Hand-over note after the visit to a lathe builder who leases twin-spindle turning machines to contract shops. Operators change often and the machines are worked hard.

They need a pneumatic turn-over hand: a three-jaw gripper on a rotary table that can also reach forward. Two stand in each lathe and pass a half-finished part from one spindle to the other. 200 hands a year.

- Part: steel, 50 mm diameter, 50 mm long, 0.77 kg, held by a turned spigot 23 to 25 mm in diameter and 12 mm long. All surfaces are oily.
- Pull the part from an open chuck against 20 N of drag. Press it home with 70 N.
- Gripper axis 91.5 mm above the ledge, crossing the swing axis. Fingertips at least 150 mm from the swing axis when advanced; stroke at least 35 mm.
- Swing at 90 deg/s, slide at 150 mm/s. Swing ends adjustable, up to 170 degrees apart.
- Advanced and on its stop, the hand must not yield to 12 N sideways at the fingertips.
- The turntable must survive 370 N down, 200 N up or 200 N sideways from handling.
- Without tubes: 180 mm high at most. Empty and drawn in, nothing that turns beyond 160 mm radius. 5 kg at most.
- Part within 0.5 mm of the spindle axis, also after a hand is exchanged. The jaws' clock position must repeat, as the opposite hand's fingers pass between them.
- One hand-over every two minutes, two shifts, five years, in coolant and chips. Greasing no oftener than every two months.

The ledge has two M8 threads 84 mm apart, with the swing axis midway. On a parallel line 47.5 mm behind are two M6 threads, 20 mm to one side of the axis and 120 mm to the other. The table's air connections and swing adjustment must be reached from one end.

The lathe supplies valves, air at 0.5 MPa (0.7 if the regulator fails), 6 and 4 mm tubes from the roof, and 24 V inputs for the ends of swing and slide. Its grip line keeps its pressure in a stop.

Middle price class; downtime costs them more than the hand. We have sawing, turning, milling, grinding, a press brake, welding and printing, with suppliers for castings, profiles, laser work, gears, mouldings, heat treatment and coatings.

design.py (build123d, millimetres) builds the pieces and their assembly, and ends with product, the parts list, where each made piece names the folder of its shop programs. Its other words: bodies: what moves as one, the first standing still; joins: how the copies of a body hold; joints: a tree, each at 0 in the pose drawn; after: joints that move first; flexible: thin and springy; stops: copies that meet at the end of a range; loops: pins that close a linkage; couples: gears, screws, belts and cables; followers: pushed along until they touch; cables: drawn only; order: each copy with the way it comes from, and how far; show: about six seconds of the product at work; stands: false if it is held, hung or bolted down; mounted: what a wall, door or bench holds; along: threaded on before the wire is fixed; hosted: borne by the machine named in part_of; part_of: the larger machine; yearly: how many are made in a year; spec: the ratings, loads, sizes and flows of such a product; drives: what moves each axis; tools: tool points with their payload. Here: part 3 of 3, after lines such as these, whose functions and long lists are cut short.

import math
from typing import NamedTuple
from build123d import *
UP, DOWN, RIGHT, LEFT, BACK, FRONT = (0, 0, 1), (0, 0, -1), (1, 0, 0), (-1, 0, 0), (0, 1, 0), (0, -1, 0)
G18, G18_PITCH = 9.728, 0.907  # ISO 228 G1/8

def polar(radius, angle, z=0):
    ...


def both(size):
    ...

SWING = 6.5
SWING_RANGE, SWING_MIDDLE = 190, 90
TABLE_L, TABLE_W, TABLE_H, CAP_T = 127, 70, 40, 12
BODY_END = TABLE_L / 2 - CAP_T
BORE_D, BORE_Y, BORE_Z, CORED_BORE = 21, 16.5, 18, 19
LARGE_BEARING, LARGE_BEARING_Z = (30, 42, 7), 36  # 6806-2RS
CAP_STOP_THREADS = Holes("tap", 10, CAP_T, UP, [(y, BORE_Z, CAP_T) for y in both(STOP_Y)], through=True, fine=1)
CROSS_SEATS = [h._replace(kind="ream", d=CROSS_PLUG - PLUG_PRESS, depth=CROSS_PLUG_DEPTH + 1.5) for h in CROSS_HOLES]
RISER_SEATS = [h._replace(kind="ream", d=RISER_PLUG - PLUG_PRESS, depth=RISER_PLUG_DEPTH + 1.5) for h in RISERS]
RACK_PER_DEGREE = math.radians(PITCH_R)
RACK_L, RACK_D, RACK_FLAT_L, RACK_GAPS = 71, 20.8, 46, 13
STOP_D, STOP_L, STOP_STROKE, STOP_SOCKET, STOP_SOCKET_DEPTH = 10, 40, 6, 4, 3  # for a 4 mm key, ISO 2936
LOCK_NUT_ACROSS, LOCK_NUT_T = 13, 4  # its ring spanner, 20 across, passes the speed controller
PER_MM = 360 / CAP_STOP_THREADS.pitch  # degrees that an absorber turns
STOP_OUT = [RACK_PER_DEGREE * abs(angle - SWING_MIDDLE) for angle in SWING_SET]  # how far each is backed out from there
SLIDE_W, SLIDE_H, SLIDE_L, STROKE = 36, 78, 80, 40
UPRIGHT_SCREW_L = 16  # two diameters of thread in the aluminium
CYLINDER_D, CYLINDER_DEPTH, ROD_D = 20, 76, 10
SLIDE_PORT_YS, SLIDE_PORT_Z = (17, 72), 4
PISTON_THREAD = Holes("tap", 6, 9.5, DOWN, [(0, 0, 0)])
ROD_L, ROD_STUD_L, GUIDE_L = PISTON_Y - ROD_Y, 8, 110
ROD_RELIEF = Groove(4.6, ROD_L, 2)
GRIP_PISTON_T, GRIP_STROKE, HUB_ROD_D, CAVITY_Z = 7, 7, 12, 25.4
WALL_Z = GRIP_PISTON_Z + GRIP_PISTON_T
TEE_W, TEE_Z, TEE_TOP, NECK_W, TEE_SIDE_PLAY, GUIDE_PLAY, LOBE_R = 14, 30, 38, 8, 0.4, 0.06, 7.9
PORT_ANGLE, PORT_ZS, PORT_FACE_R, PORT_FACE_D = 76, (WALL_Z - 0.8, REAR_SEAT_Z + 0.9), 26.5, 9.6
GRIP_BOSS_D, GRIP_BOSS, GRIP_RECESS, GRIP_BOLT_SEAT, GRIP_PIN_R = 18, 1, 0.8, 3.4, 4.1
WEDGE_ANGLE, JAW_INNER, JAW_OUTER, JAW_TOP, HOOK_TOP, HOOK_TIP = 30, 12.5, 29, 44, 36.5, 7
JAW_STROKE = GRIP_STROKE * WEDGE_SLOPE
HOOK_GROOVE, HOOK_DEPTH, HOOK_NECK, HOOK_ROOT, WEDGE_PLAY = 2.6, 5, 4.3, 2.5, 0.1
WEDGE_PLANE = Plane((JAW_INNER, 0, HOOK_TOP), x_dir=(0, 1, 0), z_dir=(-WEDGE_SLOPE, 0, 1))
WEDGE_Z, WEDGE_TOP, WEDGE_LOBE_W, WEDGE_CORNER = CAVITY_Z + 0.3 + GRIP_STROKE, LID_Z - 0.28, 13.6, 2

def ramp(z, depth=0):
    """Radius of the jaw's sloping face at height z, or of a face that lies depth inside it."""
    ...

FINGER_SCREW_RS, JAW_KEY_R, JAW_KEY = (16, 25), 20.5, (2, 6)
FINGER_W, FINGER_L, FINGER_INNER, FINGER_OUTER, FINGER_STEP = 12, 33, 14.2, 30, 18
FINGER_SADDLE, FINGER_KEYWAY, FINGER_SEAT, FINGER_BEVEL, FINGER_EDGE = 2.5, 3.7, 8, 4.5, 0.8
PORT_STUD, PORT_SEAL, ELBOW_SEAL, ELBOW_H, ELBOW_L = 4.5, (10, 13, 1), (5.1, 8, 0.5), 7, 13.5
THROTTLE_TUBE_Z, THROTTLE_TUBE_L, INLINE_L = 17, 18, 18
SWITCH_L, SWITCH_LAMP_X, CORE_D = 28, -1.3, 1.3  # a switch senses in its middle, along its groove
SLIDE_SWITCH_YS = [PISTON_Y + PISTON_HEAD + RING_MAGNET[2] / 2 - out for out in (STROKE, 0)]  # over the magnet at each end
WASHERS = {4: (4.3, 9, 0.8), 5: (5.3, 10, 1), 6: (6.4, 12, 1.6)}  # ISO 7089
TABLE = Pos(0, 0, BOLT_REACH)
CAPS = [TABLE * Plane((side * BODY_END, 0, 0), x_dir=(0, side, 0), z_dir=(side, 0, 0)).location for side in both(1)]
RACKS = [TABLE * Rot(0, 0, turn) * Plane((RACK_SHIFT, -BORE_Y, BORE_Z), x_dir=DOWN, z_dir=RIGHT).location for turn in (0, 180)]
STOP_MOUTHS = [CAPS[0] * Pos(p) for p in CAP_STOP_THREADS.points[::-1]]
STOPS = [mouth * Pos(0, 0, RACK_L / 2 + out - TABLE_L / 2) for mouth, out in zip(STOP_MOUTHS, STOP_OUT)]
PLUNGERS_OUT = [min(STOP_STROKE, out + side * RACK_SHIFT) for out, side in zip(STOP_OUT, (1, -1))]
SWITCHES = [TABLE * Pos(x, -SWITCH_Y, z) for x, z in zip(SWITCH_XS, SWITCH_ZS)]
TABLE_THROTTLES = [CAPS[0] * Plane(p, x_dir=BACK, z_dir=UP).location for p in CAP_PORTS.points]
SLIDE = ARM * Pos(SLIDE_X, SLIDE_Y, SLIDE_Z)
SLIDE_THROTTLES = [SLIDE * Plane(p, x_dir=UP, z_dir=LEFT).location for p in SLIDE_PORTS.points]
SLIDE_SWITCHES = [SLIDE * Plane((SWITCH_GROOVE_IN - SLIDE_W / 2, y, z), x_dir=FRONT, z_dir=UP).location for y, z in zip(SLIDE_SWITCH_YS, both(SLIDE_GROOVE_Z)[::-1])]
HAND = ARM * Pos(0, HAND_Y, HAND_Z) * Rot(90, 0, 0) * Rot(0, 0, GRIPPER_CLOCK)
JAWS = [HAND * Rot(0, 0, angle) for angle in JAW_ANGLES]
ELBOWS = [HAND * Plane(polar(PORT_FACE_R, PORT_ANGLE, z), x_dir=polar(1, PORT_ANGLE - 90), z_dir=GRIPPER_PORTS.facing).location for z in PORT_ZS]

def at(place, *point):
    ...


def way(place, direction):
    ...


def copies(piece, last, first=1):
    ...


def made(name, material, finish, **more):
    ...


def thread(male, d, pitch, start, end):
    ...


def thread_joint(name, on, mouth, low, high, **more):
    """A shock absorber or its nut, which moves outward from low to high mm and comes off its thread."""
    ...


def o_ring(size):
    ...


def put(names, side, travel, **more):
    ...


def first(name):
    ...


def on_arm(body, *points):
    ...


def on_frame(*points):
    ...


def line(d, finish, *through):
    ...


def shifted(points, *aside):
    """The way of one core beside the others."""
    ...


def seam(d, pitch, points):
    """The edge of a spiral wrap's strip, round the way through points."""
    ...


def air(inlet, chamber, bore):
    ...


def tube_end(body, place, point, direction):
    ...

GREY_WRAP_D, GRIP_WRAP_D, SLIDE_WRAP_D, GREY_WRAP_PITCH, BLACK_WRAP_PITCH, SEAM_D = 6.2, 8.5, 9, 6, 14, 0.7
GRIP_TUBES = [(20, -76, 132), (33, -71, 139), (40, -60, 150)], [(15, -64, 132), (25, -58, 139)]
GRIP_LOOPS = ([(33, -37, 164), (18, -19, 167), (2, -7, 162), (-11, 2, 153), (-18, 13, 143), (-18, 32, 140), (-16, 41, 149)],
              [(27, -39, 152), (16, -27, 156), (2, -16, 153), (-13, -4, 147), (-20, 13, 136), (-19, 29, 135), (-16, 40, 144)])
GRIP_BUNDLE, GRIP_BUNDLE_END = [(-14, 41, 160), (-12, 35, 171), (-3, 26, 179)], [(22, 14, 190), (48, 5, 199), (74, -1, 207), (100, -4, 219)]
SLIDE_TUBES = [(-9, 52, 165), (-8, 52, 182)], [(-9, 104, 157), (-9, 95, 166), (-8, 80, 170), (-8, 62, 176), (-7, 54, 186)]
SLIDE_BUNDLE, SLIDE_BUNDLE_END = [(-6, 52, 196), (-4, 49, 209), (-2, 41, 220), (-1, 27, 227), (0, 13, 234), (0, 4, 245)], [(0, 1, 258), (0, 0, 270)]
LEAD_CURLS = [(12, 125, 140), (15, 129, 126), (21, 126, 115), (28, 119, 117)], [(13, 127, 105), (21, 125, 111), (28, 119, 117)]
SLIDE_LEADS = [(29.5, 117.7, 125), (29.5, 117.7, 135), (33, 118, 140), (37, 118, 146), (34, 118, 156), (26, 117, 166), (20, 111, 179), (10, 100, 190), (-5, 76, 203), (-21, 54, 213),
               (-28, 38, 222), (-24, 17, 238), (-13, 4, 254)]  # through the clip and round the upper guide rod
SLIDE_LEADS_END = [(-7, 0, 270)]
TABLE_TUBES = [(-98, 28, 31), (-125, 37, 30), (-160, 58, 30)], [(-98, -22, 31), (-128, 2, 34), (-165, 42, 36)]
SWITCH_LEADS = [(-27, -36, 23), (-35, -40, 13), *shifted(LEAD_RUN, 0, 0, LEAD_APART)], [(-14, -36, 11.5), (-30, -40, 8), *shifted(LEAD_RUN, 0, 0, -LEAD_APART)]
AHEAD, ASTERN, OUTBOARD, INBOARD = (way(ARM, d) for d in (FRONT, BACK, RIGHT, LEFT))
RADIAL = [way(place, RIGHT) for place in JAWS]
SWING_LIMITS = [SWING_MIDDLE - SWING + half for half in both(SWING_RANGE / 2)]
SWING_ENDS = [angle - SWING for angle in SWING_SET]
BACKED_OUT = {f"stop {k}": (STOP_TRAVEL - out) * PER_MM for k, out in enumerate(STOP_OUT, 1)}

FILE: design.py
SILVER, CAP_GREY, NICKEL, BLACK = "#cfccc4 anodised aluminium", "#85837f anodised aluminium", "nickel", "blackened steel"
TUBE, GREY_WRAP, GREY_SEAM, BLACK_WRAP, BLACK_SEAM = "black plastic", "#6f6e66 plastic", "#a5a398 plastic", "#2a2b30 plastic", "#08080a plastic"
ELBOW_THROTTLE = "elbow speed controller G1/8, 6 mm tube, meter-out, 10 bar"
SWITCH = "solid-state magnetic switch for 4 mm C-slot, two-wire, 3 mT, 24 V 40 mA, with lamp, clamp screw and lead"
SMALL_BEARING_NAME = "sealed ball bearing 6801-2RS, 12 x 21 x 5, 1 kN static"
LARGE_BEARING_NAME = "sealed ball bearing 6806-2RS, 30 x 42 x 7, 2.9 kN static"
ABSORBER = "hydraulic shock absorber M10x1 for the air chamber of a rotary table, 6 mm stroke, 3.9 J, 420 N thrust, spring return, hardened stop face"
FOOT_SCREW, UPRIGHT_SCREW = "button head socket screw M6x16 with captive washer", f"socket cap screw M5x{UPRIGHT_SCREW_L} with captive washer"
STUD = [thread(True, G18, G18_PITCH, (0, 0, 0), (0, 0, -PORT_STUD))]

product = {
    "name": "Pneumatic turn-over hand: three-jaw gripper on a slide and rotary table",
    "yearly": 200,  # two to a twin-spindle lathe
    "part_of": "twin-spindle CNC lathe",
    "stands": False,
    "mounted": ["Table body-1", "Base bar-1", *copies("Table bolt", 2), *copies("Bar bolt", 2)],
    "pieces": {
        **made("Table body", "aluminium 6063-T6", "#cfc6b2 anodised aluminium"),
        **made("Port cap", "aluminium 6061-T6", CAP_GREY, threads=[thread(False, STOP_D, 1, (x, y, 0), (x, y, z)) for x, y, z in CAP_STOP_THREADS.points]),
        **made("End cap", "aluminium 6061-T6", CAP_GREY),
        **made("Cap gasket", "rubber NBR", "black rubber"),
        **made("Rack piston", "alloy steel 42CrMo4", "steel"),
        **made("Pinion", "case-hardening steel 16MnCr5", "steel"),
        **made("Bearing hub", "steel C45", "steel"),
        **made("Bearing retainer", "aluminium 6061-T6", "#cfc6b2 anodised aluminium"),
        **made("Disc", "aluminium 6061-T6", SILVER),
        **made("Base bar", "steel C45", BLACK),
        **made("Bracket", "mild steel S235", NICKEL),
        **made("Slide body", "aluminium 6063-T6", SILVER),
        **made("Rod cover", "phosphor bronze", "bronze"),
        **made("Rod bumper", "rubber NBR", "black rubber"),
        **made("Bumper", "rubber NBR", "black rubber"),
        **made("Slide piston", "aluminium 6061-T6", "aluminium", threads=[thread(False, 6, 1, (0, 0, 0), (0, 0, PISTON_THREAD.depth))]),
        **made("Piston rod", "stainless steel 303", "stainless steel", threads=[thread(True, 6, 1, (0, 0, ROD_L + ROD_RELIEF.width), (0, 0, ROD_L + ROD_STUD_L))]),
        **made("Guide rod", "hardened shaft steel", "chrome"),
        **made("End plate", "mild steel S235", NICKEL),
        **made("Adapter", "steel C45", BLACK),
        **made("Gripper flange", "steel C45", BLACK),
        **made("Gripper body", "aluminium 6061-T6", SILVER),
        **made("Rear cover", "aluminium 6061-T6", "aluminium"),
        **made("Gripper piston", "aluminium 6061-T6", "aluminium"),
        **made("Wedge hub", "case-hardening steel 16MnCr5", "steel"),
        **made("Base jaw", "case-hardening steel 16MnCr5", "steel"),
        **made("Centre cover", "stainless steel 304", "stainless steel"),
        **made("Finger", "steel C45", NICKEL),
        "Cap screw": {"bought": "ISO4762 M5x16", "finish": BLACK},
        "Ball plug": {"bought": "BALL 4"},
        "Cross plug": {"bought": "BALL 5"},
        "Wear ring": {"bought": "split piston guide ring 21 x 18 x 4", "material": "acetal (POM)", "finish": "white plastic", "grams": 0.5, "flexible": True},
        "Rack seal": o_ring("16.5x2.5"),
        "Rack magnet": {"bought": "MAGNET 6x3"},
        "Shock absorber": {"bought": ABSORBER, "material": "steel", "finish": BLACK, "grams": 17, "threads": [thread(True, STOP_D, 1, (0, 0, 0), (0, 0, STOP_L))]},
        "Absorber plunger": {"bought": ABSORBER, "material": "hardened steel", "finish": "chrome", "grams": 0.7},
        "Seal washer": {"bought": "thread seal washer M10, 10 x 14 x 1.5, steel with nitrile lip", "material": "zinc steel", "finish": "zinc steel", "grams": 0.7},
        "Lock nut": {"bought": "shock absorber lock nut M10x1, hexagon 13, 4 thick", "material": "steel", "finish": "zinc steel", "grams": 2.2,
                     "threads": [thread(False, STOP_D, 1, (0, 0, 0), (0, 0, LOCK_NUT_T))]},
        "Table speed controller": {"bought": "straight speed controller G1/8 with swivel body, 6 mm tube, meter-out, 10 bar", "material": "PBT and brass", "finish": "#d8cfb8 plastic", "grams": 14, "threads": STUD},
        "Port seal": {"bought": "flat port sealing ring G1/8, 10 x 13 x 1, nylon", "material": "PA6", "finish": "#d8cfb8 plastic", "grams": 0.06},

        "Switch": {"bought": SWITCH, "material": "PBT", "finish": "#2b2724 plastic", "grams": 3},
        "Switch lamp": {"bought": SWITCH, "material": "PC", "finish": "#ff2038 plastic", "grams": 0.01},
        "Cable tie": {"bought": "cable tie 2.5 x 100, nylon, 80 N", "material": "pa66", "finish": "#e8dcb8 plastic", "grams": 0.3, "flexible": True},
        "Small bearing outer ring": {"bought": SMALL_BEARING_NAME, "material": "bearing steel", "finish": "ground steel", "grams": 3.2},
        "Small bearing inner ring": {"bought": SMALL_BEARING_NAME, "material": "bearing steel", "finish": "ground steel", "grams": 1.9},
        "Small bearing balls": {"bought": SMALL_BEARING_NAME, "material": "steel balls in a brass cage", "finish": "brass", "grams": 0.9},
        "Small bearing seal": {"bought": SMALL_BEARING_NAME, "material": "rubber NBR", "finish": "black rubber", "grams": 0.1},
        "Large bearing outer ring": {"bought": LARGE_BEARING_NAME, "material": "bearing steel", "finish": "ground steel", "grams": 12},
        "Large bearing inner ring": {"bought": LARGE_BEARING_NAME, "material": "bearing steel", "finish": "ground steel", "grams": 10.2},
        "Large bearing balls": {"bought": LARGE_BEARING_NAME, "material": "steel balls in a brass cage", "finish": "brass", "grams": 2.8},
        "Large bearing seal": {"bought": LARGE_BEARING_NAME, "material": "rubber NBR", "finish": "black rubber", "grams": 0.3},
        "Retainer screw": {"bought": "ISO10642 M4x12"},
        "Table bolt": {"bought": "ISO4762 M8x40", "finish": BLACK, "hosted": True},
        "Bar bolt": {"bought": "ISO4762 M6x12", "finish": BLACK, "hosted": True},
        "Pinion key": {"bought": "parallel key DIN6885 A 3 x 3 x 10, steel C45", "material": "steel C45", "finish": "bright steel", "grams": 0.66},
        "Short dowel": {"bought": "ISO2338 3x8"},
        "Disc screw": {"bought": "ISO4762 M4x12"},
        "Bracket dowel": {"bought": "ISO2338 4x10"},
        "Foot washer": {"bought": FOOT_SCREW, "material": "steel", "finish": NICKEL, "grams": 1},
        "Foot screw": {"bought": FOOT_SCREW, "material": "steel", "finish": NICKEL, "grams": 4.5, "threads": [thread(True, 6, 1, (0, 0, -WASHERS[6][2]), (0, 0, -16))]},
        "Upright washer": {"bought": UPRIGHT_SCREW, "material": "steel", "finish": NICKEL, "grams": 0.44},
        "Upright screw": {"bought": UPRIGHT_SCREW, "material": "steel", "finish": NICKEL, "grams": 3.6, "threads": [thread(True, 5, 0.8, (0, 0, -WASHERS[5][2]), (0, 0, -UPRIGHT_SCREW_L))]},
        "Slide dowel": {"bought": "ISO2338 3x8"},
        "Guide bush": {"bought": "wrapped composite bush 12 x 14 x 15", "material": "mild steel strip with sintered bronze and PTFE lining", "finish": "tin-plated steel", "grams": 4.59},
        "Rod cover seal": o_ring("18x1.5"),
        "Rod seal": o_ring("10x1.5"),
        "Rod wiper": {"bought": "rod wiper 10 x 14 x 2.6, polyurethane", "material": "polyurethane rubber", "finish": "black rubber", "grams": 0.2},
        "Slide circlip": {"bought": "bore circlip DIN 472 24 x 1.2, groove 25.2 x 1.3", "material": "spring steel", "finish": BLACK, "grams": 1.4, "flexible": True},
        "Slide speed controller": {"bought": ELBOW_THROTTLE, "material": "brass", "finish": NICKEL, "grams": 13, "threads": STUD},
        "Slide speed controller body": {"bought": ELBOW_THROTTLE, "material": "PBT", "finish": "#bdb9ae plastic", "grams": 4},
        "Lead clip": {"bought": "nylon P-clip 3 mm, 10 wide, M4, black", "material": "pa6", "finish": "black plastic", "grams": 0.5, "flexible": True},
        "Clip washer": {"bought": "ISO7089 M4"},
        "Clip screw": {"bought": "ISO4762 M4x10", "finish": BLACK},
        "Slide piston seal": o_ring("16x2"),
        "Slide wear ring": {"bought": "split piston guide ring 20 x 17 x 2.5", "material": "acetal (POM)", "finish": "white plastic", "grams": 0.3, "flexible": True},
        "Slide magnet": {"bought": "ring magnet 18 x 10 x 5, magnetised along, neodymium", "material": "neodymium magnet", "finish": NICKEL, "grams": 6.6},
        "Guide bolt": {"bought": "low-head socket screw DIN 7984 M8x16", "material": "steel", "finish": NICKEL, "grams": 10, "threads": [thread(True, 8, 1.25, (0, 0, 0), (0, 0, -16))]},
        "Rod bolt": {"bought": "ISO4762 M5x12", "finish": NICKEL},
        "Adapter dowel": {"bought": "ISO2338 3x12"},
        "Adapter screw": {"bought": "ISO4762 M5x25", "finish": BLACK},
        "Clamp screw": {"bought": "ISO4762 M5x20", "finish": BLACK},
        "Shank pin": {"bought": "ISO2338 2x6"},
        "Gripper screw": {"bought": "ISO4762 M4x40", "finish": BLACK},
        "Hub seal": o_ring("12x1.5"),
        "Rear cover seal": o_ring("31x1.5"),
        "Gripper circlip": {"bought": "bore circlip DIN 472 35 x 1.5, groove 37 x 1.6", "material": "spring steel", "finish": BLACK, "grams": 3.3, "flexible": True},
        "Cover screw": {"bought": "countersunk cross-recess screw ISO 7046 M2x5", "material": "stainless steel", "finish": NICKEL, "grams": 0.15, "threads": [thread(True, 2, 0.4, (0, 0, -0.9), (0, 0, -5))]},
        "Hose elbow": {"bought": "swivel hose elbow M5 with knurled nut, 4 mm tube, 10 bar", "material": "brass", "finish": NICKEL, "grams": 7, "threads": [thread(True, 5, 0.8, (0, 0, 0), (0, 0, -3.2))]},
        "Elbow seal": {"bought": "flat port sealing ring M5, 5.1 x 8 x 0.5, nylon", "material": "PA6", "finish": "black plastic", "grams": 0.02},
        "Gripper piston seal": o_ring("28x2"),
        "Spring pin": {"bought": "slotted spring pin ISO 8752 1.5 x 4", "material": "spring steel", "finish": "oiled spring steel", "grams": 0.03, "flexible": True},
        "Piston seal washer": {"bought": "flat sealing ring DIN 7603 4 x 8 x 1, copper, for M4", "material": "copper", "finish": "copper", "grams": 0.3},
        "Piston bolt": {"bought": "ISO7380 M4x10"},
        "Finger key": {"bought": "parallel key DIN6885 A 2 x 2 x 6, steel C45", "material": "steel C45", "finish": "bright steel", "grams": 0.17},
        "Finger screw": {"bought": "ISO4762 M4x10", "finish": BLACK},
    },
    "bodies": {
        "frame": ["Table body-1"],
        **{f"rack {k}": [f"Rack piston-{k}", *copies("Rack magnet", 2 * k, 2 * k - 1), *copies("Wear ring", 2 * k, 2 * k - 1), *copies("Rack seal", 2 * k, 2 * k - 1)] for k in (1, 2)},
        **{f"stop {k}": [f"Shock absorber-{k}"] for k in (1, 2)},
        **{f"plunger {k}": [f"Absorber plunger-{k}"] for k in (1, 2)},
        **{f"nut {k}": [f"Lock nut-{k}", f"Seal washer-{k}"] for k in (1, 2)},
        "arm": ["Pinion-1", "Pinion key-1", "Bearing hub-1", "Small bearing inner ring-1", "Large bearing inner ring-1", "Short dowel-1", "Disc-1", *copies("Disc screw", 6), *copies("Bracket dowel", 2),
                "Bracket-1", *copies("Foot washer", 4), *copies("Foot screw", 4), *copies("Upright washer", 4), *copies("Upright screw", 4), "Slide body-1", *copies("Slide dowel", 2),
                *copies("Guide bush", 4), "Rod cover-1", "Rod cover seal-1", "Rod seal-1", "Rod wiper-1", "Rod bumper-1", "Slide circlip-1", *copies("Switch", 4, 3), *copies("Switch lamp", 4, 3),
                *copies("Port seal", 4, 3), *copies("Slide speed controller", 2), *copies("Slide speed controller body", 2), "Lead clip-1", "Clip washer-1", "Clip screw-1"],
        "hand": ["Slide piston-1", "Slide piston seal-1", "Slide wear ring-1", "Slide magnet-1", "Bumper-1", "Piston rod-1", *copies("Guide rod", 2), "End plate-1", *copies("Guide bolt", 2), "Rod bolt-1",
                 *copies("Adapter dowel", 2), "Adapter-1", *copies("Adapter screw", 2), "Clamp screw-1", "Gripper flange-1", "Shank pin-1", "Short dowel-2", "Gripper body-1", *copies("Gripper screw", 3),
                 "Hub seal-1", "Rear cover-1", "Rear cover seal-1", "Gripper circlip-1", "Centre cover-1", *copies("Cover screw", 3), *copies("Elbow seal", 2), *copies("Hose elbow", 2)],
        "wedge": ["Wedge hub-1", "Gripper piston-1", "Gripper piston seal-1", "Spring pin-1", "Piston seal washer-1", "Piston bolt-1"],
        **{f"jaw {k}": [f"Base jaw-{k}", f"Finger key-{k}", f"Finger-{k}", *copies("Finger screw", 2 * k, 2 * k - 1)] for k in (1, 2, 3)},
    },
    "joins": [
        *[[plug, "End cap-1", "press"] for plug in copies("Ball plug", 2) + copies("Cross plug", 2)],
        *[[magnet, f"Rack piston-{k}", "glue"] for k in (1, 2) for magnet in copies("Rack magnet", 2 * k, 2 * k - 1)],
        *[[switch, "Table body-1", "clamp"] for switch in copies("Switch", 2)],
        *[[f"Switch lamp-{k}", f"Switch-{k}", "glue"] for k in (1, 2, 3, 4)],  # potted in by the switch's maker
        *[[switch, "Slide body-1", "clamp"] for switch in copies("Switch", 4, 3)],
        ["Small bearing outer ring-1", "Table body-1", "press"],
        ["Bearing hub-1", "Pinion-1", "press"],
        ["Short dowel-1", "Bearing hub-1", "press"],
        *[[dowel, "Disc-1", "press"] for dowel in copies("Bracket dowel", 2)],
        *[[piece, "Slide body-1", "press"] for piece in copies("Guide bush", 4) + copies("Slide dowel", 2)],
        ["Rod bumper-1", "Rod cover-1", "glue"],
        ["Slide magnet-1", "Slide piston-1", "glue"],
        ["Bumper-1", "Slide piston-1", "glue"],
        *[[dowel, "End plate-1", "press"] for dowel in copies("Adapter dowel", 2)],
        ["Gripper flange-1", "Adapter-1", "clamp"],
        ["Short dowel-2", "Gripper flange-1", "press"],
        ["Shank pin-1", "Gripper flange-1", "press"],
        ["Spring pin-1", "Gripper piston-1", "press"],
    ],
    "joints": [
        {"name": "swing", "type": "hinge", "on": "frame", "moves": "arm", "at": at(TABLE, 0, 0, LARGE_BEARING_Z), "axis": UP, "range": SWING_LIMITS, "after": BACKED_OUT},
        *[{"name": f"rack {k}", "type": "slide", "on": "frame", "moves": f"rack {k}", "at": at(place, 0, 0, 0), "axis": way(place, UP), "range": [a * RACK_PER_DEGREE for a in SWING_LIMITS],
           "after": BACKED_OUT} for k, place in enumerate(RACKS, 1)],
        # The shock absorbers set the swing's ends; each lock nut jams its absorber by pressing the seal washer on the cap
        *[joint for k, (mouth, out) in enumerate(zip(STOP_MOUTHS, STOP_OUT), 1) for joint in (
            thread_joint(f"stop {k}", "frame", mouth, -out, STOP_L, holds_by=[f"Seal washer-{k}", "Port cap-1"], after={"swing": SWING_MIDDLE - SWING, f"nut {k}": (out + 0.5) * PER_MM}),
            thread_joint(f"nut {k}", f"stop {k}", mouth, 0, RACK_L / 2 + out + STOP_L - TABLE_L / 2))],
        *[{"name": f"plunger {k}", "type": "slide", "on": f"stop {k}", "moves": f"plunger {k}", "at": at(place, 0, 0, 0), "axis": way(place, DOWN), "range": [-out, STOP_STROKE - out]}
          for k, (place, out) in enumerate(zip(STOPS, PLUNGERS_OUT), 1)],
        {"name": "slide", "type": "slide", "on": "arm", "moves": "hand", "at": at(SLIDE, 0, 0, 0), "axis": AHEAD, "range": [0, STROKE]},
        {"name": "grip", "type": "slide", "on": "hand", "moves": "wedge", "at": at(HAND, 0, 0, WALL_Z), "axis": ASTERN, "range": [0, GRIP_STROKE]},
        *[{"name": f"jaw {k}", "type": "slide", "on": "hand", "moves": f"jaw {k}", "at": at(place, JAW_KEY_R, 0, (TEE_Z + TEE_TOP) / 2), "axis": way(place, LEFT), "range": [0, JAW_STROKE]}
          for k, place in enumerate(JAWS, 1)],
    ],
    "couples": [{"follows": f"rack {k}", "drive": "swing", "ratio": RACK_PER_DEGREE, "between": [f"Rack piston-{k}", "Pinion-1"]} for k in (1, 2)],
    "loops": [{"between": ["wedge", f"jaw {k}"], "type": "slot", "at": at(place, ramp(WEDGE_Z, (HOOK_GROOVE + HOOK_DEPTH) / 2), 0, WEDGE_Z), "axis": way(place, BACK), "along": way(place, WEDGE_PLANE.z_dir)}
              for k, place in enumerate(JAWS, 1)],
    "followers": [{"joint": f"plunger {k}", "between": [f"Absorber plunger-{k}", f"Rack piston-{k}"], "toward": 1} for k in (1, 2)],
    "stops": [
        *[{"joint": f"rack {k}", "at": limit * RACK_PER_DEGREE, "between": [f"Rack piston-{k}", f"Shock absorber-{k}"]} for k, limit in enumerate(SWING_LIMITS, 1)],  # with the absorbers backed out
        {"joint": "slide", "at": 0, "between": ["Bumper-1", "Slide body-1"]},
        {"joint": "slide", "at": STROKE, "between": ["Slide piston-1", "Rod bumper-1"]},
        {"joint": "grip", "at": 0, "between": ["Gripper piston-1", "Gripper body-1"]},
        {"joint": "grip", "at": GRIP_STROKE, "between": ["Gripper piston-1", "Rear cover-1"]},
    ],
    # Rated at 0.5 MPa, peak at 0.7 MPa, less friction: two 21 mm pistons on a 9 mm pitch radius; a 20 mm piston on a 10 mm rod; a 32 mm piston on a 12 mm rod.
    "drives": [
        {"joint": "swing", "by": ["Table body-1", "Rack piston-1"], "rated": 2.7, "peak": 3.8, "speed": 90},
        {"joint": "slide", "by": ["Slide body-1", "Slide piston-1"], "rated": 105, "peak": 150, "speed": 150},
        {"joint": "grip", "by": ["Gripper body-1", "Gripper piston-1"], "rated": 320, "peak": 450, "speed": 30},
    ],
    "tools": [{"on": "Gripper body-1", "at": at(HAND, 0, 0, JAW_TOP - FINGER_SADDLE + FINGER_L), "payload_kg": 0.77}],
    # Air, 0.5 MPa, from three valves in the lathe's cabinet: swing by two 6 mm tubes to the table's speed controllers, slide by two 6 mm tubes to the
    # cylinder's speed controllers, grip by two 4 mm tubes to the hose elbows, throttled at its valve.
    # Swing and slide have 5/3 valves whose centre feeds both chambers (the slide's full side at 3/4 pressure), behind a soft-start dump valve. The lathe's stop button
    # and door switch centre and vent them. On restart both chambers fill over 2 s, and no valve shifts before a pressure switch reports 0.4 MPa, so the
    # meter-out throttles always have air to brake with.
    # The grip valve, 5/2, is fed ahead of the dump valve, is detented and has a pilot check valve, which keeps the part held, for the wedge doesn't lock itself;
    # a pressure switch on its closing line must report before the chuck lets go.
    # 24 V DC, 40 mA each, from four inputs of the lathe's controller: the end switches of swing and slide, each by its own two-core lead. A swing switch
    # comes on within the absorber's stroke, and the controller waits 0.3 s more before the slide may run out.
    "cables": [
        *[line(4, TUBE, tube_end("hand", elbow, (ELBOW_L, 0, ELBOW_H), RIGHT), *on_arm("hand", *bare), *on_arm("arm", *loop, *GRIP_BUNDLE), *on_frame(*GRIP_BUNDLE_END))
          for elbow, bare, loop in zip(ELBOWS, GRIP_TUBES, GRIP_LOOPS)],
        *[part for loop in GRIP_LOOPS for part in (line(GREY_WRAP_D, GREY_WRAP, *on_arm("arm", *loop)), line(SEAM_D, GREY_SEAM, *on_arm("arm", *seam(GREY_WRAP_D, GREY_WRAP_PITCH, loop))))],
        line(GRIP_WRAP_D, BLACK_WRAP, *on_arm("arm", *GRIP_BUNDLE), *on_frame(*GRIP_BUNDLE_END)),
        line(SEAM_D, BLACK_SEAM, *on_arm("arm", *seam(GRIP_WRAP_D, BLACK_WRAP_PITCH, GRIP_BUNDLE))),
        line(SEAM_D, BLACK_SEAM, *on_frame(*seam(GRIP_WRAP_D, BLACK_WRAP_PITCH, GRIP_BUNDLE_END))),
        *[line(6, TUBE, tube_end("arm", throttle, (THROTTLE_TUBE_L, 0, THROTTLE_TUBE_Z), RIGHT), *on_arm("arm", *rise, *SLIDE_BUNDLE), *on_frame(*SLIDE_BUNDLE_END))
          for throttle, rise in zip(SLIDE_THROTTLES, SLIDE_TUBES)],
        line(SLIDE_WRAP_D, BLACK_WRAP, *on_arm("arm", SLIDE_TUBES[0][-1], *SLIDE_BUNDLE), *on_frame(*SLIDE_BUNDLE_END)),
        line(SEAM_D, BLACK_SEAM, *on_arm("arm", *seam(SLIDE_WRAP_D, BLACK_WRAP_PITCH, [SLIDE_TUBES[0][-1], *SLIDE_BUNDLE]))),
        *[line(CORE_D, "#8b8b88 plastic", *[tube_end("arm", switch, (x, 0, up), LEFT) for x in (-SWITCH_L / 2, min(y - SLIDE_L, -SWITCH_L / 2) - 1)],
               *on_arm("arm", *shifted(curl, 0, 0, up), *shifted(SLIDE_LEADS, across, -up, 0)), *on_frame(*shifted(SLIDE_LEADS_END, across, -up, 0)))
          for switch, y, curl, across in zip(SLIDE_SWITCHES, SLIDE_SWITCH_YS, LEAD_CURLS, both(CORE_D / 2)) for up in both(CORE_D / 2)],
        *[line(6, TUBE, tube_end("frame", throttle, (0, 0, INLINE_L), UP), *on_frame(*run)) for throttle, run in zip(TABLE_THROTTLES, TABLE_TUBES)],
        *[line(CORE_D, "#d9c59a plastic", tube_end("frame", switch, (-SWITCH_L / 2, 0, up), LEFT), *on_frame(*shifted(run, 0, 0, up)))
          for switch, run in zip(SWITCHES, SWITCH_LEADS) for up in both(CORE_D / 2)],
    ],
    "order": [
        first("Table body-1"),
        put(["Small bearing outer ring-1", "Small bearing inner ring-1", "Small bearing balls-1", *copies("Small bearing seal", 2)], UP, 45),
        # No seal crosses the pinion's window: a rack goes in with its trailing seal only, and is pushed on until its leading groove stands out of the far end.
        # That seal is fitted there, and the rack pushed back. Gauges on the body's ends then hold both racks square and equally deep for the pinion.
        *[step for k, place in enumerate(RACKS, 1) for step in (
            {"group": f"rack {k}", "steps": [first(f"Rack piston-{k}"), put(copies("Rack magnet", 2 * k, 2 * k - 1), way(place, FRONT), 10), put(f"Wear ring-{2 * k - 1}", way(place, DOWN), 20),
                                             put(f"Wear ring-{2 * k}", way(place, UP), 20), put(f"Rack seal-{2 * k - 1}", way(place, DOWN), 15)]},
            put(f"@rack {k}", way(place, DOWN), 85), put(f"Rack seal-{2 * k}", way(place, UP), 40))],
        {"group": "pinion", "steps": [first("Pinion-1"), put("Pinion key-1", OUTBOARD, 10), put("Bearing hub-1", UP, 25), put("Short dowel-1", UP, 15),
                                      put(["Large bearing outer ring-1", "Large bearing inner ring-1", "Large bearing balls-1", *copies("Large bearing seal", 2)], UP, 20)]},
        put("@pinion", UP, 45),  # by hand, until the large bearing sits on its shoulder
        put("Bearing retainer-1", UP, 20),
        put(copies("Retainer screw", 4), UP, 20),
        put("Disc-1", UP, 20),
        put(copies("Disc screw", 6), UP, 30),
        {"group": "end cap", "steps": [first("End cap-1"), *[put(plug, way(CAPS[1], seat.facing), 12) for plug, seat in zip(copies("Ball plug", 2) + copies("Cross plug", 2), RISER_SEATS + CROSS_SEATS)],
                                       put(copies("Cap gasket", 4, 3), LEFT, 10)]},
        put("@end cap", RIGHT, 20),
        put(copies("Cap screw", 8, 5), RIGHT, 25),
        {"group": "port cap", "steps": [first("Port cap-1"), put(copies("Cap gasket", 2), RIGHT, 10)]},
        put("@port cap", LEFT, 20),
        put(copies("Cap screw", 4), LEFT, 25),
        *[put([f"Switch-{k}", f"Switch lamp-{k}"], RIGHT, 90) for k in (1, 2)],
        put(copies("Port seal", 2), LEFT, 10),
        put(copies("Table speed controller", 2), LEFT, 30),
        *[step for k in (1, 2) for step in (put([f"Shock absorber-{k}", f"Absorber plunger-{k}"], LEFT, 45), put(f"Seal washer-{k}", LEFT, 35), put(f"Lock nut-{k}", LEFT, 35))],
        put(copies("Cable tie", 2), FRONT, 15),
        put("Base bar-1", BACK, 20),
        put([*copies("Table bolt", 2), *copies("Bar bolt", 2)], UP, 60),
        put(copies("Bracket dowel", 2), UP, 15),
        put("Bracket-1", UP, 20),
        *[put([f"Foot screw-{k}", f"Foot washer-{k}"], UP, 25) for k in (1, 2, 3, 4)],
        {"group": "piston", "steps": [first("Slide piston-1"), put("Piston rod-1", AHEAD, 20), put("Slide piston seal-1", ASTERN, 20), put("Slide wear ring-1", ASTERN, 15),
                                      put("Slide magnet-1", ASTERN, 15), put("Bumper-1", ASTERN, 10)]},
        {"group": "rod cover", "steps": [first("Rod cover-1"), put("Rod seal-1", AHEAD, 12), put("Rod wiper-1", AHEAD, 10), put("Rod cover seal-1", ASTERN, 20), put("Rod bumper-1", ASTERN, 10)]},
        {"group": "plate", "steps": [first("End plate-1"), put(copies("Guide rod", 2), ASTERN, 15), put(copies("Guide bolt", 2), AHEAD, 25), put(copies("Adapter dowel", 2), AHEAD, 15)]},
        {"group": "cylinder", "steps": [
            first("Slide body-1"), put(copies("Guide bush", 2), AHEAD, 25), put(copies("Guide bush", 4, 3), ASTERN, 40), put(copies("Slide dowel", 2), OUTBOARD, 10),
            put("@piston", AHEAD, 85), put("@rod cover", AHEAD, 35),
            put("Slide circlip-1", AHEAD, 15), put("@plate", AHEAD, 115), put("Rod bolt-1", AHEAD, 25), put(copies("Port seal", 4, 3), INBOARD, 10),
            *[put([f"Slide speed controller-{k}", f"Slide speed controller body-{k}"], INBOARD, 20) for k in (1, 2)],
            *[put([f"Switch-{k}", f"Switch lamp-{k}"], ASTERN, 75) for k in (3, 4)],
            put("Lead clip-1", ASTERN, 10), put("Clip washer-1", ASTERN, 10), put("Clip screw-1", ASTERN, 15)]},
        put("@cylinder", INBOARD, 70),
        *[put([f"Upright screw-{k}", f"Upright washer-{k}"], OUTBOARD, 20) for k in (1, 2, 3, 4)],
        put("Adapter-1", AHEAD, 45),
        put(copies("Adapter screw", 2), AHEAD, 45),
        {"group": "gripper piston", "steps": [first("Gripper piston-1"), put("Gripper piston seal-1", AHEAD, 15), put("Spring pin-1", AHEAD, 12)]},
        {"group": "rear cover", "steps": [first("Rear cover-1"), put("Rear cover seal-1", AHEAD, 10)]},
        {"group": "flange", "steps": [first("Gripper flange-1"), put("Short dowel-2", AHEAD, 15), put("Shank pin-1", UP, 10)]},
        # The guides, their pockets and the wedge are packed with lithium grease NLGI 2 with MoS2, and greased again at the guides' open ends every three months;
        # bores, seals and teeth get the same grease without MoS2
        {"group": "gripper", "steps": [
            first("Gripper body-1"), put("Hub seal-1", AHEAD, 25),
            *[put(f"Base jaw-{k}", side, 30) for k, side in enumerate(RADIAL, 1)],
            put("Wedge hub-1", AHEAD, 35, aside={f"Base jaw-{k}": [9 * v for v in side] for k, side in enumerate(RADIAL, 1)}),  # the hub draws the jaws in as it goes down
            put("@gripper piston", ASTERN, 30), put("Piston seal washer-1", ASTERN, 25), put("Piston bolt-1", ASTERN, 35),
            put("@rear cover", ASTERN, 15), put("Gripper circlip-1", ASTERN, 10),
            put("Centre cover-1", AHEAD, 15), put(copies("Cover screw", 3), AHEAD, 15),
            put(copies("Elbow seal", 2), way(ELBOWS[0], UP), 10), put(copies("Hose elbow", 2), way(ELBOWS[0], UP), 15),
            put("@flange", ASTERN, 15), put(copies("Gripper screw", 3), AHEAD, 55),
            put(copies("Finger key", 3), AHEAD, 10), put(copies("Finger", 3), AHEAD, 15), put(copies("Finger screw", 6), AHEAD, 45)]},
        put("@gripper", AHEAD, 45),
        put("Clamp screw-1", INBOARD, 30),
    ],
    "show": [
        {"move": {"swing": SWING_ENDS[0]}, "seconds": 0.3},
        {"move": {"slide": STROKE}, "seconds": 0.4},
        {"move": {"grip": GRIP_STROKE}, "seconds": 0.3},
        {"move": {"slide": 0}, "seconds": 0.4},
        {"move": {"swing": SWING_ENDS[1]}, "seconds": 1.2},
        {"move": {"slide": STROKE}, "seconds": 0.4},
        {"move": {"grip": 0}, "seconds": 0.3},
        {"move": {"slide": 0}, "seconds": 0.4},
        {"move": {"swing": 0}, "seconds": 1.1},
    ],
    "spec": {
        "grams": 3700,
        "mates": [["Port cap-1", "G1/8"], ["Slide body-1", "G1/8"], ["Gripper body-1", "M5"], ["Disc-1", "PCD 48"], ["Table body-1", "M10"]],
        "loads": [*[{"in": body, "bar": 7} for body in ("Table body-1", "Slide body-1", "Gripper body-1")], {"joint": "swing", "newton_metres": 3.8},
                  {"on": "Disc-1", "newtons": 370, "way": DOWN}, {"on": "Disc-1", "newtons": 200, "way": FRONT}, {"on": "Disc-1", "newtons": 200, "way": UP}],
        "work": [{"drive": "grip", "by": "fluid", "out": "jaw 1", "travel": round(JAW_STROKE, 1), "newtons": 112, "rated": 320}],  # a jaw, 20 mm from the face, at a friction of 0.1
        "flows": [
            *[air(at(throttle, 0, 0, INLINE_L - 1), at(TABLE, BODY_END - 1, y, BORE_Z), 2.5) for throttle, y in zip(TABLE_THROTTLES, both(BORE_Y))],
            *[air(at(throttle, THROTTLE_TUBE_L - 1, 0, THROTTLE_TUBE_Z), at(SLIDE, -CYLINDER_D / 2 + 1, y, 0), 1.5) for throttle, y in zip(SLIDE_THROTTLES, SLIDE_PORT_YS)],
            *[air(at(elbow, ELBOW_L - 1, 0, ELBOW_H), at(HAND, *polar(GRIP_BOSS_D / 2 + 4, PORT_ANGLE, z)), 0.8) for elbow, z in zip(ELBOWS, (WALL_Z - GRIP_BOSS / 2, PORT_ZS[1]))],
        ],
    },
}
